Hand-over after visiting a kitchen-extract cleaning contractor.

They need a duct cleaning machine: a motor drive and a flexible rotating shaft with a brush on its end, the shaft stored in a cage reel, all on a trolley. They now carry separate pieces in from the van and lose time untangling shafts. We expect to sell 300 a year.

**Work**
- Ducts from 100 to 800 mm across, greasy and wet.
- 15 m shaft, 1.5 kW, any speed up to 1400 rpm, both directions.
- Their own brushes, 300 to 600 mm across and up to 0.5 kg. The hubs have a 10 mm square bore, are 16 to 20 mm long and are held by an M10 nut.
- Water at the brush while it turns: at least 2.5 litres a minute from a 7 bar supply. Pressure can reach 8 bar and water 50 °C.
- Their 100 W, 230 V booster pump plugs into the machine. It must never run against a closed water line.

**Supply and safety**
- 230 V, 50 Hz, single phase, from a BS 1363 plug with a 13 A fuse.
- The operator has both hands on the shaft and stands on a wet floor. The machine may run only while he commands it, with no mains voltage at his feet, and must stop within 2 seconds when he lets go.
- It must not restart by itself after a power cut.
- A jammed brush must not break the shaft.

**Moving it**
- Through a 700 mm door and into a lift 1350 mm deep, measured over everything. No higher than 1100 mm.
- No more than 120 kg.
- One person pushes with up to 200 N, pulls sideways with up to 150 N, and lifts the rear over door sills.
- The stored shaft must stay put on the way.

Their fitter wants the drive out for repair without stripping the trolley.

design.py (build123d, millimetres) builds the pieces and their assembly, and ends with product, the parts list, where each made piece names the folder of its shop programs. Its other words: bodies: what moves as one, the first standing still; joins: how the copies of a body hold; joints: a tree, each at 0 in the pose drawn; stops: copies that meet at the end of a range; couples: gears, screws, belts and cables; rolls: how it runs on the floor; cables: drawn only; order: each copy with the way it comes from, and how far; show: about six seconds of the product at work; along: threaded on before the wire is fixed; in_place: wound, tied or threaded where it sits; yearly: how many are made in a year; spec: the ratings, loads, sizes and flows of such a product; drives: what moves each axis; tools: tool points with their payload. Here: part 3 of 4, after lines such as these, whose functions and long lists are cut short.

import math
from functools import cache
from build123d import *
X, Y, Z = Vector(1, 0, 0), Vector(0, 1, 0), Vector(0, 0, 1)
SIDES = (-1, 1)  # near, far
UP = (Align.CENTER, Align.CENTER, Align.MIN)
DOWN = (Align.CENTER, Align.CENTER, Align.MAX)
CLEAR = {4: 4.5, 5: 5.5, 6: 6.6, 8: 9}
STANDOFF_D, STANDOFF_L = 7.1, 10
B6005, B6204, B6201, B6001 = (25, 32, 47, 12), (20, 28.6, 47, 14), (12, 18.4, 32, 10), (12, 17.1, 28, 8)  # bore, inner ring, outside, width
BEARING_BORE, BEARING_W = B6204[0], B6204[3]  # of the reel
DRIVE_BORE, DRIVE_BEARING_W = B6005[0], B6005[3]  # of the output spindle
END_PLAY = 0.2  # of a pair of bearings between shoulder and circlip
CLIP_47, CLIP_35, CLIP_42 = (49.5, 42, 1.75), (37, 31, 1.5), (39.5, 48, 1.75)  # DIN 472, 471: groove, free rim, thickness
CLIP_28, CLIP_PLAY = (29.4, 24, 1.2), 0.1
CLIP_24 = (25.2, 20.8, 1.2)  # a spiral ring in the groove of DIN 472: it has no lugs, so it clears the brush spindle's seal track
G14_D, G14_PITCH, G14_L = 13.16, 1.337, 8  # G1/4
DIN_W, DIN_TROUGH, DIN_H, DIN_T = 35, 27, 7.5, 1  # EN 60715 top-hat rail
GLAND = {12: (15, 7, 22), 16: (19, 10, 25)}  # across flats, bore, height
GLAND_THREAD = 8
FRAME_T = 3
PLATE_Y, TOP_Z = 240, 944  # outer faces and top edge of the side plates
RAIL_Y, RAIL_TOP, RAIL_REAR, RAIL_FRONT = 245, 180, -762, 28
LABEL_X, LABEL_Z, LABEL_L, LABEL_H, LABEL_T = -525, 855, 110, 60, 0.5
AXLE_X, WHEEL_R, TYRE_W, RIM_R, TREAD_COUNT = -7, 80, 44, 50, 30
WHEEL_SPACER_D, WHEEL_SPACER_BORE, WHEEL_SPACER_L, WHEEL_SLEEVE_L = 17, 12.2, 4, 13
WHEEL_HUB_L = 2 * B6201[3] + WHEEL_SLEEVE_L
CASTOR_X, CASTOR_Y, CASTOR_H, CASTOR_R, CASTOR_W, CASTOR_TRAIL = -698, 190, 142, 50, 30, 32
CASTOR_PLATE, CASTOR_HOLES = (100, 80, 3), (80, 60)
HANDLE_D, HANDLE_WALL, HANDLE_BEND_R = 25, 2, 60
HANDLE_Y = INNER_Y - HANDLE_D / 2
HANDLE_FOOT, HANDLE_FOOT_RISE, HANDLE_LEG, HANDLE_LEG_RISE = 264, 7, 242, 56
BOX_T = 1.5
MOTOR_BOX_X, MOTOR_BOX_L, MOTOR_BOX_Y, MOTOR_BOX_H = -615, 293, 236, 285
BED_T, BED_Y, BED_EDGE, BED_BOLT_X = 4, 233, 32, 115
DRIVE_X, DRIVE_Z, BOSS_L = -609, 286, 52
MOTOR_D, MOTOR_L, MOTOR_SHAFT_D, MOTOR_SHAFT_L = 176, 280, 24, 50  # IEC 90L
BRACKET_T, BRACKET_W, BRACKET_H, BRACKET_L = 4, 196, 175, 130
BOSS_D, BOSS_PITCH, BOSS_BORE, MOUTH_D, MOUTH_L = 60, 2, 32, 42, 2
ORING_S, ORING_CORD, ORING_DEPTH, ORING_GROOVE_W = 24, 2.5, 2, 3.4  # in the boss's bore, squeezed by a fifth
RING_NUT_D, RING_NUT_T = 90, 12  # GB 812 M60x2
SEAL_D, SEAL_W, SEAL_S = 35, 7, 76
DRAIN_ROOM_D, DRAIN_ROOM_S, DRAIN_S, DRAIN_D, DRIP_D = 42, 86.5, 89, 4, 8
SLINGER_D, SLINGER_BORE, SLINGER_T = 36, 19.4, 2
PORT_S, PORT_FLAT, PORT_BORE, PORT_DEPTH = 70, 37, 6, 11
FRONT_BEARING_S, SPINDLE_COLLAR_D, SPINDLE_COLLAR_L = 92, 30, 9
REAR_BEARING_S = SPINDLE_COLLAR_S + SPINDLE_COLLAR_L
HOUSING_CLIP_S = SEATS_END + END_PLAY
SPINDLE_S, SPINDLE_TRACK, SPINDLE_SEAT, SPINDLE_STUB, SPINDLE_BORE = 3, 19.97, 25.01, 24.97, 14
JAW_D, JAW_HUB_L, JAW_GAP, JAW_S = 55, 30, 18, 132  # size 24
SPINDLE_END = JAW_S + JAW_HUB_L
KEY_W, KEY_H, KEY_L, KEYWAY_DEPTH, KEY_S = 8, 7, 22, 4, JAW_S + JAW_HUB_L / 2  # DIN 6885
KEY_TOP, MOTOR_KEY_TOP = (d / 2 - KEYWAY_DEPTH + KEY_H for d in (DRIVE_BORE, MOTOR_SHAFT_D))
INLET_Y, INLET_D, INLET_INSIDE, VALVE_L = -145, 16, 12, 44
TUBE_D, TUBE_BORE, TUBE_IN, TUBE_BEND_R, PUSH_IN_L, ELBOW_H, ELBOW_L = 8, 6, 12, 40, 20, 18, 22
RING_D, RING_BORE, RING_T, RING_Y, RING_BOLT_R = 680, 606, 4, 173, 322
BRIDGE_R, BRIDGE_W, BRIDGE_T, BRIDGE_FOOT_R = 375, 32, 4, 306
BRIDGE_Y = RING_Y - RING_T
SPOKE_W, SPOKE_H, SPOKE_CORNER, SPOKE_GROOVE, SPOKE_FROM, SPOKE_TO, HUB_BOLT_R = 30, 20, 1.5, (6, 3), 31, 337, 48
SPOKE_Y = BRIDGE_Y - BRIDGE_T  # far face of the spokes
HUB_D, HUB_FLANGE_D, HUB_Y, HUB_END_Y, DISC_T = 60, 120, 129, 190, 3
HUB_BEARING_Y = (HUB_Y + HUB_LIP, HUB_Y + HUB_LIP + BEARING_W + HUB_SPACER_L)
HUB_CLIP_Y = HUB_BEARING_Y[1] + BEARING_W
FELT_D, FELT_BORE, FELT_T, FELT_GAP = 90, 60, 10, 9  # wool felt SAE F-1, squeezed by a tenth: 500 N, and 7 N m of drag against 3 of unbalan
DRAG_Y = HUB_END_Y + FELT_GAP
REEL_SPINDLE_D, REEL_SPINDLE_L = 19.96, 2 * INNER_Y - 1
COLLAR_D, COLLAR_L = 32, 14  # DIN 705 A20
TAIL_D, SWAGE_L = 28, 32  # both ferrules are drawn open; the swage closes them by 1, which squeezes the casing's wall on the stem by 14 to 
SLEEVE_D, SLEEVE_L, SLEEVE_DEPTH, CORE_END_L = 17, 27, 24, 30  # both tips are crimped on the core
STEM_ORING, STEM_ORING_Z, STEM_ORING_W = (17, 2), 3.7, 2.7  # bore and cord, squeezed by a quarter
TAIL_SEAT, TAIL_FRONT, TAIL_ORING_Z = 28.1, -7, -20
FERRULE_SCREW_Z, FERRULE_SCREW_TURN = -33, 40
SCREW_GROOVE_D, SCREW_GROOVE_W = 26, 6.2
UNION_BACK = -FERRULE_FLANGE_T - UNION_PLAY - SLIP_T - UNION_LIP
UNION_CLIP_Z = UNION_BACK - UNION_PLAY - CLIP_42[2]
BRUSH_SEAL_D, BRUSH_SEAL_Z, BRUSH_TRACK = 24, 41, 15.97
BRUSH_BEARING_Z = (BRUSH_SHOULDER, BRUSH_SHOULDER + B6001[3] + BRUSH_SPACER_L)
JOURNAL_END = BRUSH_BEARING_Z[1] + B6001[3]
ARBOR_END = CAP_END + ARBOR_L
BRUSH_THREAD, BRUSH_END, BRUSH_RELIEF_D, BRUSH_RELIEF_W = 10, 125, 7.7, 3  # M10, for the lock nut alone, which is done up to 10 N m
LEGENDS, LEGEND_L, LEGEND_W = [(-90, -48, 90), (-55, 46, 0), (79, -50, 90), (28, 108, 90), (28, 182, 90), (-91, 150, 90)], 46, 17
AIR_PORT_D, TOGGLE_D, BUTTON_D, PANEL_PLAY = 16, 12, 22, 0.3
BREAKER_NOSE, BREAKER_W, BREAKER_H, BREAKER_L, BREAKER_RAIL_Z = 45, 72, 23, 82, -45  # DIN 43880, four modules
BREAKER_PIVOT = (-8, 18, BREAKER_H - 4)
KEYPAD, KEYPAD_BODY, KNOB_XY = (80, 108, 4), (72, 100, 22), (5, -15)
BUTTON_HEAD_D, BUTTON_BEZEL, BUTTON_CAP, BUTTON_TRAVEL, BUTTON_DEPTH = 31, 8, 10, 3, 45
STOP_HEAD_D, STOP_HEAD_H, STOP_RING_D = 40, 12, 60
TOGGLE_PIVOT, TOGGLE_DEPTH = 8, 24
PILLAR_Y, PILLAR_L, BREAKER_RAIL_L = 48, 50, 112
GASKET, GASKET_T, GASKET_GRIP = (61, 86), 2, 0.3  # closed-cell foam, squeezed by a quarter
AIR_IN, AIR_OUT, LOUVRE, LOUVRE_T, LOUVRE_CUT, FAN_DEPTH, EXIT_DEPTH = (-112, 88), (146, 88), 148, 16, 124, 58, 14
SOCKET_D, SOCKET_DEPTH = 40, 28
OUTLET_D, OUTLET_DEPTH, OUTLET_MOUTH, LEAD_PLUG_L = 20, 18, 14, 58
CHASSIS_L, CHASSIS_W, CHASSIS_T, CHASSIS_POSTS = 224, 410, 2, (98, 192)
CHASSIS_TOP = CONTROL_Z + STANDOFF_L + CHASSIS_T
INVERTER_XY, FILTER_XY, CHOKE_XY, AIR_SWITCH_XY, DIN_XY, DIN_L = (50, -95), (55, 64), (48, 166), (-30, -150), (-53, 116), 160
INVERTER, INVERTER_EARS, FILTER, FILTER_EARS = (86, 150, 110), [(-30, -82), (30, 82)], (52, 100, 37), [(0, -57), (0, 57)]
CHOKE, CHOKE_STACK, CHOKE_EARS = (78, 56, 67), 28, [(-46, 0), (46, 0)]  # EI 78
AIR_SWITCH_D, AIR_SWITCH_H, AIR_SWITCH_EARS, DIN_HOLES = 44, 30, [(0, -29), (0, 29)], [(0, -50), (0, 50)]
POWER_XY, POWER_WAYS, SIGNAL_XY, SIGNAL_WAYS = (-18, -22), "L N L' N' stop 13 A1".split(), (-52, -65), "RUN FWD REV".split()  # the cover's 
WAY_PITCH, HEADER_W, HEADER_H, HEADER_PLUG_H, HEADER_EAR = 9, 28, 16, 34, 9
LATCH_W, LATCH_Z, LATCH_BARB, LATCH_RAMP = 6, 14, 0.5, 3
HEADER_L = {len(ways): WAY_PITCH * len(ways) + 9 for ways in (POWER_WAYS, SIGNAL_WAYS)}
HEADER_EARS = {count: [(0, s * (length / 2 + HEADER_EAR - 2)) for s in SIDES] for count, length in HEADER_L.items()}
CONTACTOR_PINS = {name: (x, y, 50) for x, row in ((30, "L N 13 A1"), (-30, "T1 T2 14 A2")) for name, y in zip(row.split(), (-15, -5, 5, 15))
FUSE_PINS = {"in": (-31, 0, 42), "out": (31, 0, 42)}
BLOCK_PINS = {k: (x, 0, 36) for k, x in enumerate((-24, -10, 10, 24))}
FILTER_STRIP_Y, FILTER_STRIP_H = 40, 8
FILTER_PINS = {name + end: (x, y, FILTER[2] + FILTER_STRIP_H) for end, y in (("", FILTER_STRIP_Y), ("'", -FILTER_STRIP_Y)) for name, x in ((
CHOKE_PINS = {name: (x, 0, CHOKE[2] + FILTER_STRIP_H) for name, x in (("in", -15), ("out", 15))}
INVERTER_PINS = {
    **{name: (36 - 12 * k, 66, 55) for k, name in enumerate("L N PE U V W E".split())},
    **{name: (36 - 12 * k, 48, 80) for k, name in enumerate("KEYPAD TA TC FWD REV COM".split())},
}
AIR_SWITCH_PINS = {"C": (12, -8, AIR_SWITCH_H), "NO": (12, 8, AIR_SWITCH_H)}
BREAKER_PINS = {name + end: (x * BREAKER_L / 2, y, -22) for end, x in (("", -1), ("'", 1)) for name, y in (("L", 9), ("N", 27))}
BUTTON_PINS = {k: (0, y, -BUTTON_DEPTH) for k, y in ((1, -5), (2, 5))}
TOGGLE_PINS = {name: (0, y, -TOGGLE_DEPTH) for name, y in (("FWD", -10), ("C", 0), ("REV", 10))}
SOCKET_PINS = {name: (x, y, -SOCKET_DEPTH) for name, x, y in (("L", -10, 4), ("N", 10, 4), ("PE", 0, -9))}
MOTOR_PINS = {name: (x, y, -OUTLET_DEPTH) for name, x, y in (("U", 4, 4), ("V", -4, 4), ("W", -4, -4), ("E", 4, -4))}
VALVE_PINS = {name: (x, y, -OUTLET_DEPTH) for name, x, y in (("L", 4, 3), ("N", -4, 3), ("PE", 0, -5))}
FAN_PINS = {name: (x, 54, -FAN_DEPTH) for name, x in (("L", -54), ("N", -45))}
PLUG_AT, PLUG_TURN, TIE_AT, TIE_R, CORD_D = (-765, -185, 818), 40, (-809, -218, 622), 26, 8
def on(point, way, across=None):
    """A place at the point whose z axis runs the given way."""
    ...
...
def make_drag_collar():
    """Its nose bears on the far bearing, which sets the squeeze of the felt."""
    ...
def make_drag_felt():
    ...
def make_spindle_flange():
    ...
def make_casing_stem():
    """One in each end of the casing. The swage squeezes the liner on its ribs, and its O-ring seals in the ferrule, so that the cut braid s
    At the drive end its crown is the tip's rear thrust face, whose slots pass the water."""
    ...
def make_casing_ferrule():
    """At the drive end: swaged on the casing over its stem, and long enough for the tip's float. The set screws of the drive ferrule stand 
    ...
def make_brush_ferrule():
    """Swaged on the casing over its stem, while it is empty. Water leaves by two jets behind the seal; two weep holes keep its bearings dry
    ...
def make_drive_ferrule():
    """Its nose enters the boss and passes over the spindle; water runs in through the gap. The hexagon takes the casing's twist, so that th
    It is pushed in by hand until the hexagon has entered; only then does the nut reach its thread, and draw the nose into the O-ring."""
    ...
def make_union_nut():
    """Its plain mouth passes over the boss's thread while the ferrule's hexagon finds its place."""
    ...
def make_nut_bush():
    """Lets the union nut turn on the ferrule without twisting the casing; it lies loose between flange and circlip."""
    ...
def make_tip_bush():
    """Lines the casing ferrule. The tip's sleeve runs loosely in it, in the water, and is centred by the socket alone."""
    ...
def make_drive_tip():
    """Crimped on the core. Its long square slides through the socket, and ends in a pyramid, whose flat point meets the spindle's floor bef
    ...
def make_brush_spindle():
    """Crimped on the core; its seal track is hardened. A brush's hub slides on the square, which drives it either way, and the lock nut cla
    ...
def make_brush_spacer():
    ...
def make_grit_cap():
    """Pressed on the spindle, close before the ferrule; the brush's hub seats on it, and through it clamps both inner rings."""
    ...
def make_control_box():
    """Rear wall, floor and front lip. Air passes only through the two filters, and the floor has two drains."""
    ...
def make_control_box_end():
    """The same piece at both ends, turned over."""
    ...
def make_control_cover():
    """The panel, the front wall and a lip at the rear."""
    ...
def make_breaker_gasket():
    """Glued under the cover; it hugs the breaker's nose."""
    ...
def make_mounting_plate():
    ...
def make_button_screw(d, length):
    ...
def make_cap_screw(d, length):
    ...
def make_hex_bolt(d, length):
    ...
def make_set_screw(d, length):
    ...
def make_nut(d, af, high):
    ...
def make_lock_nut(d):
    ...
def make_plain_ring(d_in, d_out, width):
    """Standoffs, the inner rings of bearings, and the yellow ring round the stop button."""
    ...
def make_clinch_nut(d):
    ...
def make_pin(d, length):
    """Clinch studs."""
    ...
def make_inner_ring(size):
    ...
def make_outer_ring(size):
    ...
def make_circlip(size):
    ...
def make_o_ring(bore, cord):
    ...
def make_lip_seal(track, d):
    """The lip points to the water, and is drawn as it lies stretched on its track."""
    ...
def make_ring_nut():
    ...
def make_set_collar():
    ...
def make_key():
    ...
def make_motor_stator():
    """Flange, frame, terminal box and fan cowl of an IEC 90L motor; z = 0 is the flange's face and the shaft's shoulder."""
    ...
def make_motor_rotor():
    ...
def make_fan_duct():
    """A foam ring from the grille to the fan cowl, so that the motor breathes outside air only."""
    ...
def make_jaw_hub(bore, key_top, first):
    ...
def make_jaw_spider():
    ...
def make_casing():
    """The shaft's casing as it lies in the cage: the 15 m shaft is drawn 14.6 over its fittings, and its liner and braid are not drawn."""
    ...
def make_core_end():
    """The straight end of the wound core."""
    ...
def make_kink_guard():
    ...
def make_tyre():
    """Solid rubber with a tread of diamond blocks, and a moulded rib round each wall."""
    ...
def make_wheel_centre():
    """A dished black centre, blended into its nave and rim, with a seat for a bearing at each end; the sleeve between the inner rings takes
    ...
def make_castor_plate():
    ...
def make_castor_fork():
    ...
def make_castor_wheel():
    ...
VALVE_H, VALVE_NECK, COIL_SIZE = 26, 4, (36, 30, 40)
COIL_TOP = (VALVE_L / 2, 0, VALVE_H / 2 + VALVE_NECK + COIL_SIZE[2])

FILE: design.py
@cache
def make_water_valve():
    """Brass body with G1/4 ports, and its coil. It is screwed straight on the inlet, so that no tube stands under pressure between runs; drawn open."""
    with BuildPart() as valve:
        Box(VALVE_L, VALVE_H, VALVE_H, align=(Align.MIN, Align.CENTER, Align.CENTER))
        with Locations((VALVE_L / 2, 0, VALVE_H / 2)):
            Cylinder(9, VALVE_NECK, align=UP)
        with BuildSketch(Plane(COIL_TOP)):
            RectangleRounded(*COIL_SIZE[:2], 4)
        extrude(amount=-COIL_SIZE[2])
        with Locations(on((0, 0, 0), X), on((VALVE_L, 0, 0), X)):
            Hole(G14_D / 2, G14_L + 1)
            Hole(PORT_BORE / 2, VALVE_L)
    return valve.part


@cache
def make_push_in_fitting():
    with BuildPart() as fitting:
        extrude(hexagon(17), amount=7)
        revolve(half_section([(G14_D, -G14_L, 0.8), (G14_D, 0), (14, 0), (14, PUSH_IN_L, 1)]), Axis.Z)
        Hole(PORT_BORE / 2, PUSH_IN_L)
        with Locations((0, 0, PUSH_IN_L)):
            Hole(TUBE_D / 2, TUBE_IN)
    return fitting.part


@cache
def make_push_in_elbow():
    with BuildPart() as elbow:
        extrude(hexagon(17), amount=6)
        revolve(half_section([(G14_D, -G14_L, 0.8), (G14_D, 0), (15, 0), (15, ELBOW_H + 8, 2)]), Axis.Z)
        with Locations(on((ELBOW_L, 0, ELBOW_H), X)):
            Cylinder(7, ELBOW_L, align=DOWN)
            Hole(TUBE_D / 2, TUBE_IN)
            Hole(PORT_BORE / 2 - 0.2, ELBOW_L)
        Hole(PORT_BORE / 2, ELBOW_H + 3)
    return elbow.part


INLET_L = 44


@cache
def make_water_inlet():
    """A bulkhead hose plug with a mesh strainer in its body, G1/4 on the inside."""
    with BuildPart() as inlet:
        extrude(hexagon(22), amount=18)
        revolve(half_section([(G14_D, -INLET_INSIDE - G14_L, 0.8), (G14_D, -INLET_INSIDE), (INLET_D, -INLET_INSIDE), (INLET_D, 26), (12, 28), (12, 31), (INLET_D, 32), (INLET_D, 36),
                              (13, 37), (13, INLET_L, 1)]), Axis.Z)
        Hole(PORT_BORE / 2, INLET_L)
    return inlet.part


OUTLET_TUBE_FROM = spot(PUSH_IN, (0, 0, PUSH_IN_L - TUBE_IN))


@cache
def make_outlet_tube():
    end = spot(ELBOW, (ELBOW_L - TUBE_IN, 0, ELBOW_H)) - OUTLET_TUBE_FROM
    with BuildPart() as tube:
        sweep(tube_section((0, 0, 0), X, TUBE_D, TUBE_BORE), tube_path([Vector(), X * end.X, end], TUBE_BEND_R))
    return tube.part


# ================================================================ bought: electrics
WELL, WELL_DEPTH, EAR_T = 7, 2, 2  # a terminal's mouth; the ears that a device is screwed down by


def wells(pins):
    with BuildPart() as mouths:
        with Locations(*pins.values()):
            Box(WELL, WELL, 2 * WELL_DEPTH)
    return mouths.part


def rail_foot(z=0):
    """What is hollow under a device that snaps on a top-hat rail: the rail's room, and a slot behind each barb."""
    half, barb, arm, relief = DIN_W / 2 + 0.05, DIN_W / 2 - 0.6, 1.5, 1.2
    side = [(half + arm + relief, -5), (half + arm + relief, 12), (half + arm, 12), (half + arm, -4),
            (half + 0.3, -4), (barb, -DIN_T - 0.5), (barb, -DIN_T - 0.05), (half, -DIN_T - 0.05), (half, 0)]
    return Plane.XZ * outline(*[(s * u, z + v) for s in SIDES for u, v in side[::-s]][::-1])


def rail_device(length, width, shoulder, nose, pins):
    with BuildPart() as device:
        with Locations((0, 0, -4)):
            Box(length, width, shoulder + 4, align=UP)
        if nose:
            Box(BREAKER_NOSE, width, nose, align=UP)
        extrude(rail_foot(), amount=width, both=True, mode=Mode.SUBTRACT)
        if pins:
            add(wells(pins), mode=Mode.SUBTRACT)
    return device.part


@cache
def make_contactor():
    return rail_device(76, 45, CONTACTOR_PINS["L"][2], 72, CONTACTOR_PINS)


@cache
def make_fuse_holder():
    return rail_device(78, 18, FUSE_PINS["in"][2], 60, FUSE_PINS)


@cache
def make_terminal_block():
    return rail_device(60, 12, BLOCK_PINS[0][2], 0, BLOCK_PINS)


@cache
def make_end_clamp():
    return rail_device(48, 10, 30, 0, None)


@cache
def make_din_rail(length, pitch):
    side = [(DIN_TROUGH / 2, 0), (DIN_TROUGH / 2, DIN_H - DIN_T), (DIN_W / 2, DIN_H - DIN_T), (DIN_W / 2, DIN_H), (DIN_TROUGH / 2 - DIN_T, DIN_H), (DIN_TROUGH / 2 - DIN_T, DIN_T)]
    with BuildPart() as rail:
        extrude(Plane.XZ * outline(*side, *[(-u, v) for u, v in side[::-1]]), amount=length / 2, both=True)
        with GridLocations(0, pitch, 1, 2):
            Hole(CLEAR[4] / 2)
    return rail.part


@cache
def make_inverter():
    """A finned sink with its fan at the near end, under a case with stepped power and control terminals."""
    width, length, height = INVERTER
    power, control = INVERTER_PINS["L"], INVERTER_PINS["COM"]
    with BuildPart() as inverter:
        side = outline((-length / 2, 0), (length / 2, 0), (length / 2, power[2]), (power[1] - 9, power[2]), (power[1] - 9, control[2]), (control[1] - 9, control[2]),
                       (control[1] - 9, height, 3), (-length / 2, height, 5))
        extrude(Plane.YZ * side, amount=width / 2, both=True)
        Box(width, length + 28, EAR_T, align=UP)
        with Locations((0, 0, 24)):
            with GridLocations(8, 0, 10, 1):
                Box(5, length, 34, mode=Mode.SUBTRACT)
        with Locations(on((0, -length / 2, 76), -Y)):
            Hole(26, 3)
        with Locations(*INVERTER_EARS):
            Hole(CLEAR[4] / 2, EAR_T)
        add(wells(INVERTER_PINS), mode=Mode.SUBTRACT)
    return inverter.part


@cache
def make_mains_filter():
    with BuildPart() as can:
        Box(*FILTER, align=UP)
        fillet(can.edges().filter_by(Axis.Z), 4)
        Box(24, FILTER[1] + 28, EAR_T, align=UP)
        with Locations(*FILTER_EARS):
            Hole(CLEAR[4] / 2, EAR_T)
    return can.part


@cache
def make_line_choke():
    """Keeps the inverter's input current under the plug's 13 A: a laminated core on its foot, and the winding that stands out of it."""
    length, width, high = CHOKE
    with BuildPart() as choke:
        Box(length, CHOKE_STACK, high, align=UP)
        with BuildSketch(Plane.XY.offset(14)):
            RectangleRounded(52, width, 10)
        extrude(amount=39)
        Box(length + 28, CHOKE_STACK, EAR_T, align=UP)
        with Locations(*CHOKE_EARS):
            Hole(CLEAR[4] / 2, EAR_T)
    return choke.part


@cache
def make_terminal_strip(count):
    """The insulating block on the choke, and at each end of the filter."""
    with BuildPart() as strip:
        Box(44, 13, FILTER_STRIP_H, align=UP)
        with Locations((0, 0, FILTER_STRIP_H)):
            with GridLocations(2 * CHOKE_PINS["out"][0] / (count - 1), 0, count, 1):
                Box(WELL, WELL, 2 * WELL_DEPTH, mode=Mode.SUBTRACT)
    return strip.part


AIR_NOZZLE = (-8, 0, AIR_SWITCH_H + 10)


@cache
def make_air_switch():
    with BuildPart() as switch:
        Cylinder(AIR_SWITCH_D / 2, AIR_SWITCH_H, align=UP)
        with BuildSketch():
            SlotOverall(AIR_SWITCH_D + 28, 14, rotation=90)
        extrude(amount=EAR_T)
        with Locations(AIR_NOZZLE):
            Cylinder(2.5, AIR_NOZZLE[2] - AIR_SWITCH_H, align=DOWN)
        with Locations(*AIR_SWITCH_EARS):
            Hole(CLEAR[4] / 2, EAR_T)
        add(wells(AIR_SWITCH_PINS), mode=Mode.SUBTRACT)
    return switch.part


LEVER_W, LEVER_R = 34, 6


@cache
def make_breaker():
    """Two poles and a leakage unit with its test button; z = 0 is the panel's face."""
    with BuildPart() as breaker:
        with Locations((0, 0, BREAKER_RAIL_Z - 4)):
            Box(BREAKER_L, BREAKER_W, -BREAKER_RAIL_Z + 1, align=UP)
            Box(BREAKER_NOSE, BREAKER_W, BREAKER_H - BREAKER_RAIL_Z + 4, align=UP)
        extrude(rail_foot(BREAKER_RAIL_Z), amount=BREAKER_W, both=True, mode=Mode.SUBTRACT)
        with Locations((-10, -18, BREAKER_H)):
            Box(11, 16, 3, align=UP)
        with Locations((0, 0, BREAKER_H)):
            Box(BREAKER_NOSE, 0.6, 1, mode=Mode.SUBTRACT)
        with Locations(on(BREAKER_PIVOT, Y, X)):
            Cylinder(LEVER_R + 0.05, LEVER_W + 0.2, mode=Mode.SUBTRACT)
        with Locations(BREAKER_PIVOT):
            Box(20, LEVER_W + 0.2, 8, align=UP, mode=Mode.SUBTRACT)
        with Locations(*BREAKER_PINS.values()):
            Box(2 * WELL_DEPTH, WELL, WELL, mode=Mode.SUBTRACT)
    return breaker.part


@cache
def make_breaker_lever():
    """Two arms on one drum, tied by a bar."""
    with BuildPart() as lever:
        Cylinder(LEVER_R, LEVER_W, rotation=(90, 0, 0))
        with GridLocations(0, 18, 1, 2):
            Box(5, 9, 15, align=UP)
        with Locations((0, 0, 16)):
            Box(8, LEVER_W, 7)
    return lever.part


KEYPAD_PIN = (0, 38, -KEYPAD_BODY[2])


def panel_barb(s, edge):
    """The section of a catch that springs out behind the sheet."""
    return Plane.XZ * outline((s * edge, -BOX_T), (s * (edge + 0.7), -BOX_T), (s * edge, -BOX_T - 5))


@cache
def make_keypad():
    """The inverter's keypad in its gasketed snap-in frame: display, six keys, and the hole for the shaft of the speed knob."""
    length, width, high = KEYPAD
    with BuildPart() as pad:
        Box(length, width, high, align=UP)
        chamfer(pad.edges().group_by(Axis.Z)[-1], 1.5)
        Box(*KEYPAD_BODY, align=DOWN)
        with Locations((0, 0, high)):
            Box(length - 18, width - 20, 1, mode=Mode.SUBTRACT)
        with Locations((-16, -24, high - 0.5)):
            Box(20, 32, 1.6, mode=Mode.SUBTRACT)
        with Locations((-3, 20, high - 0.5)):
            with GridLocations(18, 15, 2, 3):
                Box(10, 12, 1.5, align=UP)
        with Locations((*KNOB_XY, high)):
            Hole(3.05, 10)
        for s in SIDES:
            with Locations((s * (KEYPAD_BODY[0] / 2 - 2.2), 0, -BOX_T)):
                Box(2, 16, KEYPAD_BODY[2] - 4, align=DOWN, mode=Mode.SUBTRACT)
            extrude(panel_barb(s, KEYPAD_BODY[0] / 2), amount=5, both=True)
    return pad.part


@cache
def make_speed_knob():
    with BuildPart() as knob:
        revolve(half_section([(6, -10), (6, 0), (14, 0), (13, 10, 1)]), Axis.Z)
        with Locations((0, 4, 10)):
            Box(1, 6, 1, mode=Mode.SUBTRACT)
    return knob.part

@cache
def make_button_body():
    """IEC 60947-5-1, 22 mm."""
    floor = BUTTON_BEZEL - BUTTON_TRAVEL
    with BuildPart() as body:
        revolve(half_section([(BUTTON_D - 1, -BUTTON_DEPTH), (BUTTON_D - 1, -14), (BUTTON_D, -14), (BUTTON_D, 0), (BUTTON_HEAD_D, 0), (BUTTON_HEAD_D, BUTTON_BEZEL)],
                             [(0, -BUTTON_DEPTH), (0, -12), (14.2, -12), (14.2, -4), (10.1, -4), (10.1, floor), (BUTTON_HEAD_D - 1.8, floor), (BUTTON_HEAD_D - 1.8, BUTTON_BEZEL)]), Axis.Z)
        add(wells(BUTTON_PINS), mode=Mode.SUBTRACT)
    return body.part


@cache
def make_button_cap():
    with BuildPart() as cap:
        revolve(half_section([(14, -7), (14, -4), (10, -4), (10, BUTTON_BEZEL), (BUTTON_HEAD_D - 2, BUTTON_BEZEL), (BUTTON_HEAD_D - 2, BUTTON_BEZEL + BUTTON_CAP)]), Axis.Z)
        fillet(cap.edges().group_by(Axis.Z)[-1], 2)
    return cap.part


@cache
def make_stop_head():
    """A mushroom head that latches when pressed; its neck sinks into the bezel, which the head itself stays clear of."""
    neck = BUTTON_BEZEL + BUTTON_TRAVEL + 1
    with BuildPart() as head:
        revolve(half_section([(14, -7), (14, -4), (10, -4), (10, BUTTON_BEZEL), (BUTTON_HEAD_D - 2, BUTTON_BEZEL), (BUTTON_HEAD_D - 2, neck),
                              (STOP_HEAD_D, neck), (STOP_HEAD_D, neck + STOP_HEAD_H)]), Axis.Z)
        fillet(head.edges().group_by(Axis.Z)[-1], 4)
    return head.part


@cache
def make_toggle_body():
    with BuildPart() as body:
        with Locations((0, 0, -BOX_T)):
            Box(18, 30, TOGGLE_DEPTH - BOX_T, align=DOWN)
            Cylinder(TOGGLE_D / 2, TOGGLE_PIVOT + BOX_T + 1, align=UP)
        with Locations((0, 0, TOGGLE_PIVOT)):
            Sphere(4.55, mode=Mode.SUBTRACT)
        add(wells(TOGGLE_PINS), mode=Mode.SUBTRACT)
    return body.part


@cache
def make_toggle_lever():
    with BuildPart() as lever:
        Sphere(4.5)
        Cone(2.5, 3.2, 21, align=UP)
        fillet(lever.edges().group_by(Axis.Z)[-1], 2.5)
    return lever.part


AIR_PORT_DEPTH = 24


@cache
def make_air_port():
    """A push-in bulkhead for the pedal's air tube."""
    with BuildPart() as port:
        extrude(hexagon(22), amount=7)
        revolve(half_section([(14, -AIR_PORT_DEPTH), (14, -12), (AIR_PORT_D, -12), (AIR_PORT_D, 0), (19, 0), (19, 19), (15, 19), (15, 21), (21, 21), (21, 24, 1)]), Axis.Z)
        Hole(3.05)
    return port.part


@cache
def make_pump_socket():
    with BuildPart() as socket:
        revolve(half_section([(SOCKET_D - 2, -SOCKET_DEPTH), (SOCKET_D - 2, -12), (SOCKET_D, -12), (SOCKET_D, 0), (54, 0), (54, 5), (50, 5), (50, 16, 3)]), Axis.Z)
        with Locations((0, 27, 9)):
            Box(18, 8, 10)
        add(wells(SOCKET_PINS), mode=Mode.SUBTRACT)
    return socket.part


@cache
def make_filter_grille(depth):
    """A snap-in grille whose louvres shed water; the deep one holds the fan."""
    wall = 1.5
    with BuildPart() as grille:
        with BuildSketch():
            RectangleRounded(LOUVRE, LOUVRE, 6)
        extrude(amount=LOUVRE_T)
        Box(LOUVRE_CUT, LOUVRE_CUT, depth, align=DOWN)
        Box(LOUVRE_CUT - 2 * wall, LOUVRE_CUT - 2 * wall, EXIT_DEPTH, align=DOWN, mode=Mode.SUBTRACT)
        Cylinder(LOUVRE_CUT / 2 - 6, depth, align=DOWN, mode=Mode.SUBTRACT)
        for k in range(-4, 5):
            y = 12 * k
            extrude(Plane.YZ * outline((y - 4, 0), (y + 4, 0), (y - 8, LOUVRE_T), (y - 16, LOUVRE_T)), amount=LOUVRE_CUT / 2 - 4, both=True, mode=Mode.SUBTRACT)
        for s in SIDES:
            extrude(panel_barb(s, LOUVRE_CUT / 2), amount=5, both=True)
        if depth == FAN_DEPTH:
            add(wells(FAN_PINS), mode=Mode.SUBTRACT)
    return grille.part


def make_lead_socket(pins):
    """The panel half of a round connector; a key in its mouth lets the plug in one way only."""
    with BuildPart() as socket:
        revolve(half_section([(OUTLET_D - 2, -OUTLET_DEPTH), (OUTLET_D - 2, -10), (OUTLET_D, -10), (OUTLET_D, 0), (OUTLET_D + 10, 0), (OUTLET_D + 10, 3), (OUTLET_D + 2, 3), (OUTLET_D + 2, OUTLET_MOUTH)],
                             [(0, -OUTLET_DEPTH), (0, 3), (OUTLET_D - 2, 3), (OUTLET_D - 2, OUTLET_MOUTH, 0.5)]), Axis.Z)
        with Locations((0, OUTLET_D / 2 - 1, 3)):
            Box(2, 3, 8, align=UP)
        with Locations(*pins.values()):
            Hole(1.7, WELL_DEPTH)
    return socket.part


@cache
def make_lead_plug(lead_d):
    """With its keyway, coupling ring and cord grip."""
    with BuildPart() as plug:
        revolve(half_section([(OUTLET_D + 9, 4, 1), (OUTLET_D + 9, 22, 1), (OUTLET_D + 4, 22), (OUTLET_D + 4, 44), (OUTLET_D - 4, LEAD_PLUG_L)],
                             [(OUTLET_D + 2.1, 4), (OUTLET_D + 2.1, OUTLET_MOUTH), (0, OUTLET_MOUTH), (0, LEAD_PLUG_L)]), Axis.Z)
        revolve(half_section([(OUTLET_D - 2.1, 4, 0.5), (OUTLET_D - 2.1, OUTLET_MOUTH)]), Axis.Z)
        with Locations((0, OUTLET_D / 2 - 2, 4)):
            Box(2.2, 2, 8, align=UP, mode=Mode.SUBTRACT)
        with Locations((0, 0, LEAD_PLUG_L)):
            Hole(lead_d / 2, LEAD_PLUG_L / 2)
    return plug.part


def header_pins(ways, plug):
    """The row of terminals on a header, or on its plug."""
    x, z = (HEADER_W / 4 - 1, HEADER_PLUG_H) if plug else (1 - HEADER_W / 3, HEADER_H)
    return {name: (x, WAY_PITCH * (k - (len(ways) - 1) / 2), z) for k, name in enumerate(ways)}


def header_outline(count, play=0):
    """Of the plug and its pocket; the cut corner is the key."""
    left, right, end = -play, HEADER_W / 2 - 2 + play, HEADER_L[count] / 2 - 2 + play
    return Plane.XY.offset(HEADER_H / 2) * outline((left, -end), (right, -end), (right, end - 3), (right - 3, end), (left, end))


def make_header(ways):
    """The fixed half of a latching, touch-proof strip connector."""
    count = len(ways)
    with BuildPart() as header:
        Box(HEADER_W, HEADER_L[count], HEADER_H, align=UP)
        Box(14, HEADER_L[count] + 2 * HEADER_EAR + 6, EAR_T, align=UP)
        extrude(header_outline(count, 0.05), amount=HEADER_H, mode=Mode.SUBTRACT)
        with Locations((HEADER_W / 2, 0, LATCH_Z)):
            Box(HEADER_W / 4, LATCH_W + 1, LATCH_RAMP + 1, align=DOWN, mode=Mode.SUBTRACT)
        with Locations(*HEADER_EARS[count]):
            Hole(CLEAR[4] / 2, EAR_T)
        add(wells(header_pins(ways, False)), mode=Mode.SUBTRACT)
    return header.part


def make_header_plug(ways):
    """Its barb catches in the window of the header's wall."""
    side = HEADER_W / 2 - 2
    with BuildPart() as plug:
        extrude(header_outline(len(ways)), amount=HEADER_PLUG_H - HEADER_H / 2)
        extrude(Plane.XZ * outline((side, LATCH_Z), (side + LATCH_BARB, LATCH_Z), (side, LATCH_Z - LATCH_RAMP)), amount=LATCH_W / 2, both=True)
        add(wells(header_pins(ways, True)), mode=Mode.SUBTRACT)
    return plug.part


@cache
def make_gland(d):
    af, bore, high = GLAND[d]
    with BuildPart() as gland:
        extrude(hexagon(af), amount=3.5)
        revolve(half_section([(d, -GLAND_THREAD), (d, 0), (0.8 * af, 0), (0.8 * af, 5.5), (1.12 * af, 5.5), (1.12 * af, high - 6), (1.06 * af, high - 5), (0.8 * af, high)]), Axis.Z)
        Hole(bore / 2)
    return gland.part


LUG_END = (16, 0, 2.5)


@cache
def make_ring_lug():
    with BuildPart() as lug:
        with BuildSketch():
            Circle(5)
            Rectangle(LUG_END[0] - 4, 4, align=(Align.MIN, Align.CENTER))
            Circle(2.65, mode=Mode.SUBTRACT)
        extrude(amount=1)
        with Locations(on(LUG_END, X)):
            Cylinder(2.4, 8, align=DOWN)
    return lug.part


PLUG_MOUTH, PLUG_CORD = (0, -34, 0), (0, -12, 0)


@cache
def make_plug():
    """BS 1363, its pins along +z and its cord along -y."""
    with BuildPart() as plug:
        extrude(outline((-28, -22, 6), (28, -22, 6), (28, 12, 12), (0, 28, 24), (-28, 12, 12)), amount=11, both=True)
        fillet(plug.edges().group_by(Axis.Z)[0], 3)
        with Locations(on(PLUG_MOUTH, Y)):
            Cone(6, 8, 13, align=UP)
            Hole(CORD_D / 2, PLUG_CORD[1] - PLUG_MOUTH[1])
        with Locations((0, 12, 11)):
            Box(4, 8, 22.7, align=UP)
        with Locations(*[(s * 11.1, -10.2, 11) for s in SIDES]):
            Box(6.35, 4, 17.7, align=UP)
    return plug.part


@cache
def make_legend():
    with BuildPart() as label:
        with BuildSketch():
            RectangleRounded(LEGEND_L, LEGEND_W, 1.5)
        extrude(amount=0.3)
    return label.part


BIG_GLANDS, OUTLETS = [CORD_IN, MOTOR_IN], [MOTOR_OUT, VALVE_OUT]
SPINDLE_BEARINGS = [DRIVE * Pos(0, 0, s) for s in (FRONT_BEARING_S, REAR_BEARING_S)]
HUB_BEARINGS = [REEL * Pos(0, 0, y) for y in HUB_BEARING_Y]
BRUSH_BEARINGS = [BRUSH_FITTING * Pos(0, 0, z) for z in BRUSH_BEARING_Z]
WHEEL_BEARINGS = [at * Pos(0, 0, z) for at in WHEELS for z in (0, WHEEL_HUB_L - B6201[3])]
SPINDLE_HUB, MOTOR_HUB = DRIVE * Pos(0, 0, SPINDLE_END), DRIVE * Pos(0, 0, SPINDLE_END + JAW_GAP) * Rot(0, 180, 0)
COLLAR = SPINDLE * Pos(0, 0, HUB_BEARING_Y[0] - COLLAR_L)
SET_SCREW_L = 8
REEL_SET_SCREWS = [at * on((REEL_SPINDLE_D / 2 + SET_SCREW_L, 0, z), X) for at, z in (
    (COLLAR, COLLAR_L / 2), (SPINDLE, DRAG_SET_Y), (SPINDLE * Rot(0, 0, 90), DRAG_SET_Y), *((at, MOUNT_SET_Z) for at in MOUNTS))]
FOOT_NUTS, BED_NUTS = behind(FOOT_BOLTS, 2 * FRAME_T), behind(BED_BOLTS, BED_T + FRAME_T)
MOTOR_LEAD_D, VALVE_LEAD_D, LEVER_LEAN = 9, 6, 35

if __name__ == "__main__":
    assembly = Compound(children=[
        DECK * make_deck(),  # Deck-1
        Pos(0, -RAIL_Y, 0) * make_near_rail(),  # Near rail-1
        Pos(0, RAIL_Y, 0) * make_far_rail(),  # Far rail-1
        Pos(0, -PLATE_Y, 0) * make_near_side_plate(),  # Near side plate-1
        Pos(0, PLATE_Y, 0) * make_far_side_plate(),  # Far side plate-1
        on((LABEL_X, -PLATE_Y, LABEL_Z), -Y, X) * make_rating_plate(),  # Rating plate-1
        *[at * make_button_screw(6, 10) for at in DECK_SCREWS],  # Deck screw
        *[at * make_clinch_nut(6) for at in behind(DECK_SCREWS, 2 * FRAME_T)],  # Deck nut
        *[at * make_hex_bolt(6, 12) for at in FOOT_BOLTS + BED_BOLTS],  # Rail bolt
        *[at * make_clinch_nut(6) for at in FOOT_NUTS + BED_NUTS],  # Rail nut
        HANDLE_AT * make_handle(),  # Handle-1
        *[HANDLE_AT * on(Y * s * HANDLE_Y, slant(-HANDLE_FOOT_RISE), Y) * make_handle_insert() for s in SIDES],  # Handle insert
        *[at * make_hex_bolt(8, 40) for at in HANDLE_BOLTS],  # Handle bolt
        *[at * make_lock_nut(8) for at in behind(HANDLE_BOLTS, HANDLE_D + FRAME_T)],  # Handle nut

        on((AXLE_X, 0, WHEEL_R), Y, X) * make_axle(),  # Axle-1
        *[at * make_tyre() for at in WHEELS],  # Tyre
        *[at * make_wheel_centre() for at in WHEELS],  # Wheel centre
        *[at * make_inner_ring(B6201) for at in WHEEL_BEARINGS],  # Wheel bearing inner ring
        *[at * make_outer_ring(B6201) for at in WHEEL_BEARINGS],  # Wheel bearing outer ring
        *[at * Pos(0, 0, B6201[3]) * make_wheel_sleeve() for at in WHEELS],  # Wheel sleeve
        *[at * Pos(0, 0, z) * make_wheel_spacer() for z in (-WHEEL_SPACER_L, WHEEL_HUB_L) for at in WHEELS],  # Wheel spacer
        *[at * Pos(0, 0, WHEEL_HUB_L + WHEEL_SPACER_L) * make_lock_nut(12) for at in WHEELS],  # Axle nut
        *[at * make_castor_plate() for at in CASTORS],  # Castor plate
        *[at * make_castor_fork() for at in FORKS],  # Castor fork
        *[at * on((-CASTOR_TRAIL, 0, CASTOR_R), Y) * make_castor_wheel() for at in FORKS],  # Castor wheel
        *[at * make_hex_bolt(8, 16) for at in CASTOR_BOLTS],  # Castor bolt
        *[at * make_lock_nut(8) for at in behind(CASTOR_BOLTS, FRAME_T + CASTOR_PLATE[2])],  # Castor nut

        MOTOR_BOX * make_motor_plate(),  # Motor plate-1
        MOTOR * make_motor_stator(),  # Motor stator-1
        MOTOR * make_motor_rotor(),  # Motor rotor-1
        *[at * make_cap_screw(8, 30) for at in MOTOR_BOLTS],  # Motor bolt
        DRIVE * make_bell_housing(),  # Bell housing-1
        *[at * make_cap_screw(5, 20) for at in BELL_SCREWS],  # Bell screw
        BRACKET * make_connector_bracket(),  # Connector bracket-1
        *[at * make_hex_bolt(6, 12) for at in BRACKET_BOLTS],  # Bracket bolt
        *[at * make_clinch_nut(6) for at in behind(BRACKET_BOLTS, BRACKET_T + BED_T)],  # Bracket nut
        DRIVE * make_connector_housing(),  # Connector housing-1
        DRIVE * Pos(0, 0, BOSS_L - RING_NUT_T) * make_ring_nut(),  # Ring nut-1
        DRIVE * Pos(0, 0, ORING_S) * make_o_ring(BOSS_BORE, ORING_CORD),  # Nose O-ring-1
        DRIVE * Pos(0, 0, SEAL_S) * make_lip_seal(SPINDLE_TRACK, SEAL_D),  # Lip seal-1
        DRIVE * Pos(0, 0, SEAL_S + SEAL_W) * make_circlip(CLIP_35),  # Seal circlip-1
        *[at * make_inner_ring(B6005) for at in SPINDLE_BEARINGS],  # Spindle bearing inner ring
        *[at * make_outer_ring(B6005) for at in SPINDLE_BEARINGS],  # Spindle bearing outer ring
        *[at * make_circlip(CLIP_47) for at in (DRIVE * Pos(0, 0, HOUSING_CLIP_S), REEL * Pos(0, 0, HUB_CLIP_Y))],  # Bearing circlip
        DRIVE * make_output_spindle(),  # Output spindle-1
        DRIVE * make_drive_socket(),  # Drive socket-1
        DRIVE * Pos(0, 0, DRAIN_S - SLINGER_T / 2) * make_slinger(),  # Slinger-1
        DRIVE * on((0, KEY_TOP - KEY_H, KEY_S), Y, Z) * make_key(),  # Spindle key-1
        SPINDLE_HUB * make_jaw_hub(DRIVE_BORE, KEY_TOP, 0),  # Spindle jaw hub-1
        SPINDLE_HUB * make_jaw_spider(),  # Jaw spider-1
        MOTOR_HUB * make_jaw_hub(MOTOR_SHAFT_D, MOTOR_KEY_TOP, 45),  # Motor jaw hub-1
        *[at * on((0, top + 10, -JAW_HUB_L / 2), Y) * make_set_screw(5, 10) for at, top in ((SPINDLE_HUB, KEY_TOP), (MOTOR_HUB, MOTOR_KEY_TOP))],  # Jaw set screw

        VALVE * make_water_valve(),  # Water valve-1
        PUSH_IN * make_push_in_fitting(),  # Push-in fitting-1
        ELBOW * make_push_in_elbow(),  # Push-in elbow-1
        INLET * make_water_inlet(),  # Water inlet-1
        Pos(OUTLET_TUBE_FROM) * make_outlet_tube(),  # Outlet tube-1

        MOTOR_BOX * Pos(0, -MOTOR_BOX_Y, 0) * make_motor_box_near_end(),  # Motor box near end-1
        MOTOR_BOX * Pos(0, MOTOR_BOX_Y, 0) * make_motor_box_far_end(),  # Motor box far end-1
        on((DRIVE_X, MOTOR_BOX_Y - BOX_T, DRIVE_Z), -Y, X) * make_fan_duct(),  # Fan duct-1
        MOTOR_BOX * Pos(-MOTOR_BOX_L / 2, 0, 0) * make_motor_box_rear_wall(),  # Motor box rear wall-1
        MOTOR_BOX * Pos(MOTOR_BOX_L / 2, 0, 0) * make_motor_box_front_wall(),  # Motor box front wall-1
        MOTOR_BOX * Pos(0, 0, MOTOR_BOX_H) * make_motor_box_lid(),  # Motor box lid-1
        *[at * make_button_screw(4, 6) for at in WALL_SCREWS],  # Wall screw
        *[at * make_button_screw(4, 6) for at in END_SCREWS + LID_SCREWS + COVER_SCREWS],  # Cover screw
        *[at * make_clinch_nut(4) for at in behind(END_SCREWS + LID_SCREWS + COVER_SCREWS, 2 * BOX_T)],  # Cover nut

        SPINDLE * make_reel_spindle(),  # Reel spindle-1
        *[at * make_spindle_flange() for at in MOUNTS],  # Spindle flange
        *[at * make_hex_bolt(6, 12) for at in MOUNT_SCREWS],  # Flange bolt
        COLLAR * make_set_collar(),  # Set collar-1
        SPINDLE * make_drag_collar(),  # Drag collar-1
        SPINDLE * Pos(0, 0, DRAG_Y - FELT_T) * make_drag_felt(),  # Drag felt-1
        *[at * make_set_screw(6, SET_SCREW_L) for at in REEL_SET_SCREWS],  # Spindle set screw
        *[at * make_inner_ring(B6204) for at in HUB_BEARINGS],  # Reel bearing inner ring
        *[at * make_outer_ring(B6204) for at in HUB_BEARINGS],  # Reel bearing outer ring
        HUB_BEARINGS[0] * Pos(0, 0, BEARING_W) * make_hub_spacer(),  # Hub spacer-1
        REEL * make_reel_hub(),  # Reel hub-1
        REEL * Pos(0, 0, SPOKE_Y - SPOKE_H - DISC_T) * make_hub_disc(),  # Hub disc-1
        *[at * make_cap_screw(6, 35) for at in HUB_SCREWS],  # Hub screw
        *[arm * Pos(SPOKE_FROM, 0, SPOKE_Y - SPOKE_H / 2) * make_spoke() for arm in ARMS],  # Spoke
        *[REEL * Pos(0, 0, y) * make_ring() for y in (-RING_Y, BRIDGE_Y)],  # Ring
        *[arm * Pos(BRIDGE_R, 0, 0) * make_bridge() for arm in ARMS],  # Bridge
        *[at * make_button_screw(6, 16) for at in BRIDGE_SCREWS],  # Bridge screw
        *[at * make_button_screw(6, 12) for at in RING_SCREWS[0]],  # Near ring screw
        *[at * make_button_screw(6, 20) for at in RING_SCREWS[1]],  # Far ring screw
        *[at * make_clinch_nut(6) for at in behind(RING_SCREWS[0], RING_T + BRIDGE_T)],  # Ring screw nut

        Pos(REEL_CENTRE) * make_casing(),  # Shaft casing-1
        *[at * make_core_end() for at in SLEEVES],  # Core end
        *[at * make_casing_stem() for at in STEMS],  # Casing stem
        *[at * Pos(0, 0, STEM_ORING_Z) * make_o_ring(*STEM_ORING) for at in STEMS],  # Stem O-ring
        FITTING * make_casing_ferrule(),  # Casing ferrule-1
        FITTING * make_tip_bush(),  # Tip bush-1
        FITTING * make_drive_ferrule(),  # Drive ferrule-1
        FITTING * make_drive_tip(),  # Drive tip-1
        FITTING * make_union_nut(),  # Union nut-1
        FITTING * Pos(0, 0, UNION_BACK) * make_nut_bush(),  # Nut bush-1
        FITTING * Pos(0, 0, UNION_CLIP_Z) * make_circlip(CLIP_42),  # Nut circlip-1
        FITTING * Pos(0, 0, TAIL_ORING_Z) * make_o_ring(TAIL_D, ORING_CORD),  # Inner O-ring-1
        FITTING * make_kink_guard(),  # Kink guard-1
        *[FITTING * on(way * (SCREW_GROOVE_D / 2 + SET_SCREW_L) + Z * FERRULE_SCREW_Z, way) * make_set_screw(6, SET_SCREW_L) for way in FERRULE_SCREW_WAYS],  # Ferrule set screw
        BRUSH_FITTING * make_brush_ferrule(),  # Brush ferrule-1
        BRUSH_FITTING * Pos(0, 0, BRUSH_SEAL_Z) * make_lip_seal(BRUSH_TRACK, BRUSH_SEAL_D),  # Brush seal-1
        BRUSH_FITTING * Pos(0, 0, BRUSH_SEAL_Z + SEAL_W) * make_circlip(CLIP_24),  # Brush seal circlip-1
        *[at * make_inner_ring(B6001) for at in BRUSH_BEARINGS],  # Brush bearing inner ring
        *[at * make_outer_ring(B6001) for at in BRUSH_BEARINGS],  # Brush bearing outer ring
        BRUSH_BEARINGS[0] * Pos(0, 0, B6001[3]) * make_brush_spacer(),  # Brush spacer-1
        BRUSH_FITTING * Pos(0, 0, JOURNAL_END + END_PLAY) * make_circlip(CLIP_28),  # Brush bearing circlip-1
        BRUSH_FITTING * make_brush_spindle(),  # Brush spindle-1
        BRUSH_FITTING * make_grit_cap(),  # Grit cap-1
        BRUSH_FITTING * Pos(0, 0, ARBOR_END) * make_lock_nut(BRUSH_THREAD),  # Brush lock nut-1

        CONTROL * make_control_box(),  # Control box-1
        *[at * make_control_box_end() for at in CONTROL_ENDS],  # Control box end
        PANEL * make_control_cover(),  # Control cover-1
        *[at * make_button_screw(5, 8) for at in CONTROL_SCREWS],  # Control box screw
        *[at * make_clinch_nut(5) for at in behind(CONTROL_SCREWS, FRAME_T + BOX_T)],  # Control box nut
        *[CONTROL * Pos(*xy) * make_plain_ring(4, STANDOFF_D, STANDOFF_L) for xy in POST_XY],  # Standoff
        CHASSIS * make_mounting_plate(),  # Mounting plate-1
        *[CHASSIS * Pos(*xy) * make_button_screw(4, 8) for xy in POST_XY],  # Plate screw
        *[CHASSIS * Pos(*xy, t) * make_button_screw(4, 8) for xy, t in zip(DEVICE_XY, [EAR_T] * (len(DEVICE_XY) - 2) + [DIN_T] * 2)],  # Device screw
        *[CHASSIS * Pos(*xy, -CHASSIS_T) * FLIP * make_clinch_nut(4) for xy in DEVICE_XY],  # Device nut
        INVERTER_AT * make_inverter(),  # Inverter-1
        FILTER_AT * make_mains_filter(),  # Mains filter-1
        *[FILTER_AT * Pos(0, s * FILTER_STRIP_Y, FILTER[2]) * make_terminal_strip(3) for s in SIDES],  # Filter terminals
        CHOKE_AT * make_line_choke(),  # Line choke-1
        CHOKE_AT * Pos(0, 0, CHOKE[2]) * make_terminal_strip(2),  # Choke terminals-1
        AIR_SWITCH * make_air_switch(),  # Air switch-1

        POWER_HEADER * make_header(POWER_WAYS),  # Power header-1
        POWER_HEADER * make_header_plug(POWER_WAYS),  # Power plug-1
        SIGNAL_HEADER * make_header(SIGNAL_WAYS),  # Signal header-1
        SIGNAL_HEADER * make_header_plug(SIGNAL_WAYS),  # Signal plug-1
        DIN_RAIL * make_din_rail(DIN_L, 2 * DIN_HOLES[1][1]),  # Terminal rail-1
        *[at * make_terminal_block() for at in BLOCKS[:2]],  # Earth terminal
        *[at * make_terminal_block() for at in BLOCKS[2:]],  # Terminal block
        FUSE * make_fuse_holder(),  # Fuse holder-1
        CONTROL_FUSE * make_fuse_holder(),  # Control fuse holder-1
        CONTACTOR * make_contactor(),  # Contactor-1
        END_CLAMP * make_end_clamp(),  # End clamp-1
        BREAKER * make_breaker(),  # Breaker-1
        BREAKER * Pos(0, 0, -BOX_T - GASKET_T) * make_breaker_gasket(),  # Breaker gasket-1
        BREAKER * Pos(BREAKER_PIVOT) * Rot(0, -LEVER_LEAN, 0) * make_breaker_lever(),  # Breaker lever-1
        BREAKER * Pos(0, 0, BREAKER_RAIL_Z - DIN_H) * make_din_rail(BREAKER_RAIL_L, 2 * PILLAR_Y),  # Breaker rail-1
        *[at * make_pin(4, 10) for at in PILLARS],  # Pillar stud
        *[at * Pos(0, 0, BOX_T) * make_nut(4, 7, PILLAR_L) for at in PILLARS],  # Pillar
        *[at * Pos(0, 0, BOX_T + PILLAR_L + DIN_T) * make_button_screw(4, 8) for at in PILLARS],  # Pillar screw
        KEYPAD_AT * make_keypad(),  # Keypad-1
        KEYPAD_AT * Pos(*KNOB_XY, KEYPAD[2]) * make_speed_knob(),  # Speed knob-1
        START * make_button_body(),  # Start switch-1
        START * make_button_cap(),  # Start button-1
        STOP * make_button_body(),  # Stop switch-1
        STOP * make_stop_head(),  # Stop button-1
        STOP * make_plain_ring(BUTTON_HEAD_D + 1, STOP_RING_D, 0.3),  # Stop ring-1
        *[at * make_nut(BUTTON_D, 27, 6) for at in behind([START, STOP], BOX_T)],  # Button nut
        TOGGLE * make_toggle_body(),  # Direction switch-1
        TOGGLE * Pos(0, 0, TOGGLE_PIVOT) * make_toggle_lever(),  # Direction lever-1
        TOGGLE * make_nut(TOGGLE_D, 21, 7),  # Toggle nut-1
        AIR_PORT * make_air_port(),  # Pedal port-1
        *[PANEL * Pos(x, y) * Rot(0, 0, turn) * make_legend() for x, y, turn in LEGENDS],  # Legend label
        SOCKET * make_pump_socket(),  # Pump socket-1
        behind([SOCKET], BOX_T)[0] * make_nut(SOCKET_D, 46, 6),  # Socket nut-1
        FILTER_FAN * make_filter_grille(FAN_DEPTH),  # Filter fan-1
        EXIT_FILTER * make_filter_grille(EXIT_DEPTH),  # Exit filter-1
        MOTOR_OUT * make_lead_socket(MOTOR_PINS),  # Motor socket-1
        MOTOR_OUT * make_lead_plug(MOTOR_LEAD_D),  # Motor plug-1
        VALVE_OUT * make_lead_socket(VALVE_PINS),  # Valve socket-1
        VALVE_OUT * make_lead_plug(VALVE_LEAD_D),  # Valve plug-1
        *[at * make_nut(OUTLET_D, 24, 5) for at in behind(OUTLETS, BOX_T)],  # Connector nut
        *[at * make_gland(16) for at in BIG_GLANDS],  # Large gland
        VALVE_IN * make_gland(12),  # Small gland-1
        *[at * make_nut(16, 22, 5) for at in behind(BIG_GLANDS + [AIR_PORT, INLET], BOX_T)],  # Large bulkhead nut
        behind([VALVE_IN], BOX_T)[0] * make_nut(12, 17, 5),  # Small bulkhead nut-1
        *[at * make_pin(5, 12) for at, _ in EARTH_STUDS],  # Earth stud
        *[at * make_ring_lug() for at in LUGS],  # Earth lug
        *[at * Pos(0, 0, 1) * make_lock_nut(5) for at in LUGS],  # Earth nut
        PLUG * make_plug(),  # Mains plug-1
    ])


# ================================================================ leads
BROWN, BLUE, EARTH, BLACK, RED, GREY = (f"{colour} plastic" for colour in ("brown", "blue", "yellow green", "black", "red", "grey"))
POWER_D, SIGNAL_D = 3, 2


def lead(d, finish, *corners, bend=4, ends_on="frame"):
    """A lead on the frame, along straight runs with bends of that many diameters."""
    corners = [Vector(c) for c in corners]
    ways = [(b - a).normalized() for a, b in zip(corners, corners[1:])]
    stops = [(corners[0], ways[0])]
    for (start, middle, end), before, after in zip(bend_points(corners, bend * d), ways, ways[1:]):
        stops += [(start, before), (middle, (before + after).normalized()), (end, after)]
    return {"d": d, "finish": finish, "through": [*(["frame", tuple(p), tuple(way)] for p, way in stops), [ends_on, tuple(corners[-1]), tuple(ways[-1])]]}


def pin(place, pins, name, way=Z):
    """A terminal: the floor of its mouth, and the way a wire leaves it."""
    return spot(place, Vector(pins[name]) - way * WELL_DEPTH), heading(place, way)


def wire(d, finish, a, b, level, *via):
    """A wire in the control box: out of terminal a, across at that height over the mounting plate, and into terminal b."""
    z = CHASSIS_TOP + level
    out = lambda p, way: [p, Vector(p.X, p.Y, z) if abs(way.Z) > 0.9 else p + way * 7 * d]
    return lead(d, finish, *out(*a), *(spot(CHASSIS, (*xy, level)) for xy in via), *out(*b)[::-1])


def bond(a, b, *via):
    """An earth wire in the motor box, from lug to lug."""
    (p, out), (q, back) = lug(a), lug(b)
    return lead(POWER_D, EARTH, p, p + out * 30, *via, q + back * 30, q)


def contactor(name): return pin(CONTACTOR, CONTACTOR_PINS, name)
def inverter(name): return pin(INVERTER_AT, INVERTER_PINS, name)
def mains_filter(name): return pin(FILTER_AT, FILTER_PINS, name)
def choke(name): return pin(CHOKE_AT, CHOKE_PINS, name)
def fuse(place, name): return pin(place, FUSE_PINS, name)
def breaker(name): return pin(BREAKER, BREAKER_PINS, name, X if name.endswith("'") else -X)
def block(row, k): return pin(BLOCKS[row], BLOCK_PINS, k)
def button(place, k): return pin(place, BUTTON_PINS, k, -Z)
def toggle(name): return pin(TOGGLE, TOGGLE_PINS, name, -Z)
def socket(name): return pin(SOCKET, SOCKET_PINS, name, -Z)
def fan(name): return pin(FILTER_FAN, FAN_PINS, name, -Z)
def motor_socket(name): return pin(MOTOR_OUT, MOTOR_PINS, name, -Z)
def valve_socket(name): return pin(VALVE_OUT, VALVE_PINS, name, -Z)
def power(name, plug=False): return pin(POWER_HEADER, header_pins(POWER_WAYS, plug), name)
def signal(name, plug=False): return pin(SIGNAL_HEADER, header_pins(SIGNAL_WAYS, plug), name)
def air_switch(name): return pin(AIR_SWITCH, AIR_SWITCH_PINS, name)
def lug(k): return spot(LUGS[k], LUG_END), heading(LUGS[k], X)


# Where the cord's sheath ends inside the control box, and its cores go on; and where the two leads end in their plugs.
CORD_END = spot(CORD_IN, (0, 0, -24)), X
MOTOR_LEAD_END, VALVE_LEAD_END = (spot(at, (0, 0, LEAD_PLUG_L / 2)) for at in OUTLETS)
LEAD_X, LEAD_BEND_X = -817, -765
# Wires to the panel take a way round, so that the cover can be lifted far enough to pull its plugs; the air tube is pulled from its port.
FAR_LOOP, NEAR_LOOP, TOGGLE_LOOP = ((100, 12), (30, 12)), ((-35, -190), (60, -190)), ((-20, -150), (-46, -150))
# The cord hangs from the handle in a hank of four turns, tied at its middle.
HANK = [(-722, -205, 855), (-738, -254, 785), (-794, -236, 625), (-828, -262, 480), (-905, -190, 450), (-824, -222, 622), (-872, -256, 735), (-828, -254, 818), (-810, -192, 786),
        (-818, -208, 620), (-838, -240, 510), (-832, -248, 432), (-788, -208, 428), (-798, -226, 620), (-838, -258, 735), (-786, -254, 824), (-754, -195, 784), (-798, -212, 625),
        (-738, -205, 540), (-818, -175, 450), (-836, -228, 460), (-808, -234, 622), (-816, -264, 728), (-766, -254, 800), (-770, -188, 755),
        (-806, -214, 622), (-815, -228, 440), (-812, -158, 440), (-802, -200, 622)]
TIE = [Vector(TIE_AT) + (X * TIE_R).rotate(Axis.Z, 45 * k) + Z * 0.5 * k for k in range(10)]
CORE = [["drive tip", tuple(spot(SLEEVES[0], (0, 0, -CORE_END_L))), tuple(-FITTING_WAY)],
        ["reel", tuple(coil_path()[0] @ 1 + REEL_CENTRE), tuple(-FITTING_WAY)],
        *(["reel", tuple(arc @ t + REEL_CENTRE), tuple(arc % t)] for arc in coil_path()[1:-1] for t in (1 / 3, 2 / 3, 1)),
        ["brush", tuple(spot(SLEEVES[1], (0, 0, -CORE_END_L))), tuple(BRUSH_WAY)]]

# Rails
#   230 V 50 Hz, 12 A at full power: plug with 13 A fuse, cord 3G1.5, breaker C16 with 30 mA leakage trip, contactor 18 A, choke, filter 16 A, inverter; 1.5 mm2.
#   0 to 230 V three-phase, 6.1 A, 9.2 A peak: inverter U V W, keyed 16 A connector, screened lead 4G1.5, motor.
#   230 V, fused 2 A behind the contactor: the filter fan; and through the inverter's 3 A run relay TA-TC both the pump's socket and the water valve (keyed connector, lead 3G0.75),
#   230 V, 30 mA, fused 1 A: stop button (opens, and latches), start button (closes), contactor coil, held by its contact 13-14; stop or a mains failure cuts every drive.
#   24 V, 10 mA, hold to run: the inverter's COM, the pedal's air switch (momentary, normally open), the direction switch, and the inverter's FWD or REV, all in series.
#     Motor, pump and water run only while the pedal is held down; a foot taken off, a tube pulled out or a broken wire stops them; whether the brush stands within 2 seconds is to be tested.
#     After power-up or a trip the inverter waits until it has seen this circuit open. The keypad, whose run key is locked out, hangs on its patch cable.
#   Earth: cord, terminals, filter, inverter, motor, valve, socket, and a stud on each box and cover; the frame's pieces are bonded by the bare seats of their screws.
#   The cover's wires end in two keyed plugs, one for 230 V and one for 24 V; its earth wire is bolted.
# The motor has no brake or encoder, and its fan is on its own shaft; the inverter ramps it down.
# If the brush jams, the inverter trips at 13 N m and lets the motor coast; the rotor's run-on winds the core to 28 N m of the 40 that it bears.
# Brushes, the pneumatic pedal with its tube, and the 100 W pump, which cuts out at 8 bar, are supplied loose
CABLES = [
    lead(CORD_D, "black rubber", CORD_END[0], *HANK, spot(PLUG, Vector(PLUG_MOUTH) - Y * 50), spot(PLUG, PLUG_CORD), bend=8, ends_on="plug"),
    lead(2, BLACK, *TIE, bend=12),
    wire(POWER_D, BROWN, CORD_END, power("L"), 76, (-56, -190)),
    wire(POWER_D, BLUE, CORD_END, power("N"), 80, (-60, -190)),
    wire(POWER_D, EARTH, CORD_END, block(0, 0), 62, (-62, -195), (-62, -20)),
    wire(POWER_D, BROWN, power("L", True), breaker("L"), 112, (-88, 20), (-88, 100)),
    wire(POWER_D, BLUE, power("N", True), breaker("N"), 116, (-84, 20), (-84, 100)),
    wire(POWER_D, BROWN, breaker("L'"), power("L'", True), 118, *FAR_LOOP),
    wire(POWER_D, BLUE, breaker("N'"), power("N'", True), 114, *FAR_LOOP),
    wire(POWER_D, BROWN, power("L'"), contactor("L"), 98),
    wire(POWER_D, BLUE, power("N'"), contactor("N"), 102),
    wire(POWER_D, BROWN, contactor("T1"), choke("in"), 94),
    wire(POWER_D, BROWN, choke("out"), mains_filter("L"), 90),
    wire(POWER_D, BLUE, contactor("T2"), mains_filter("N"), 90, (-40, 108)),
    wire(POWER_D, EARTH, block(1, 3), mains_filter("PE"), 70),
    wire(POWER_D, BROWN, mains_filter("L'"), inverter("L"), 75),
    wire(POWER_D, BLUE, mains_filter("N'"), inverter("N"), 75),
    wire(POWER_D, EARTH, block(1, 2), inverter("PE"), 66),
    *(wire(POWER_D, finish, motor_socket(name), inverter(name), level) for name, finish, level in (("U", BROWN, 88), ("V", BLACK, 84), ("W", GREY, 80), ("E", EARTH, 76))),
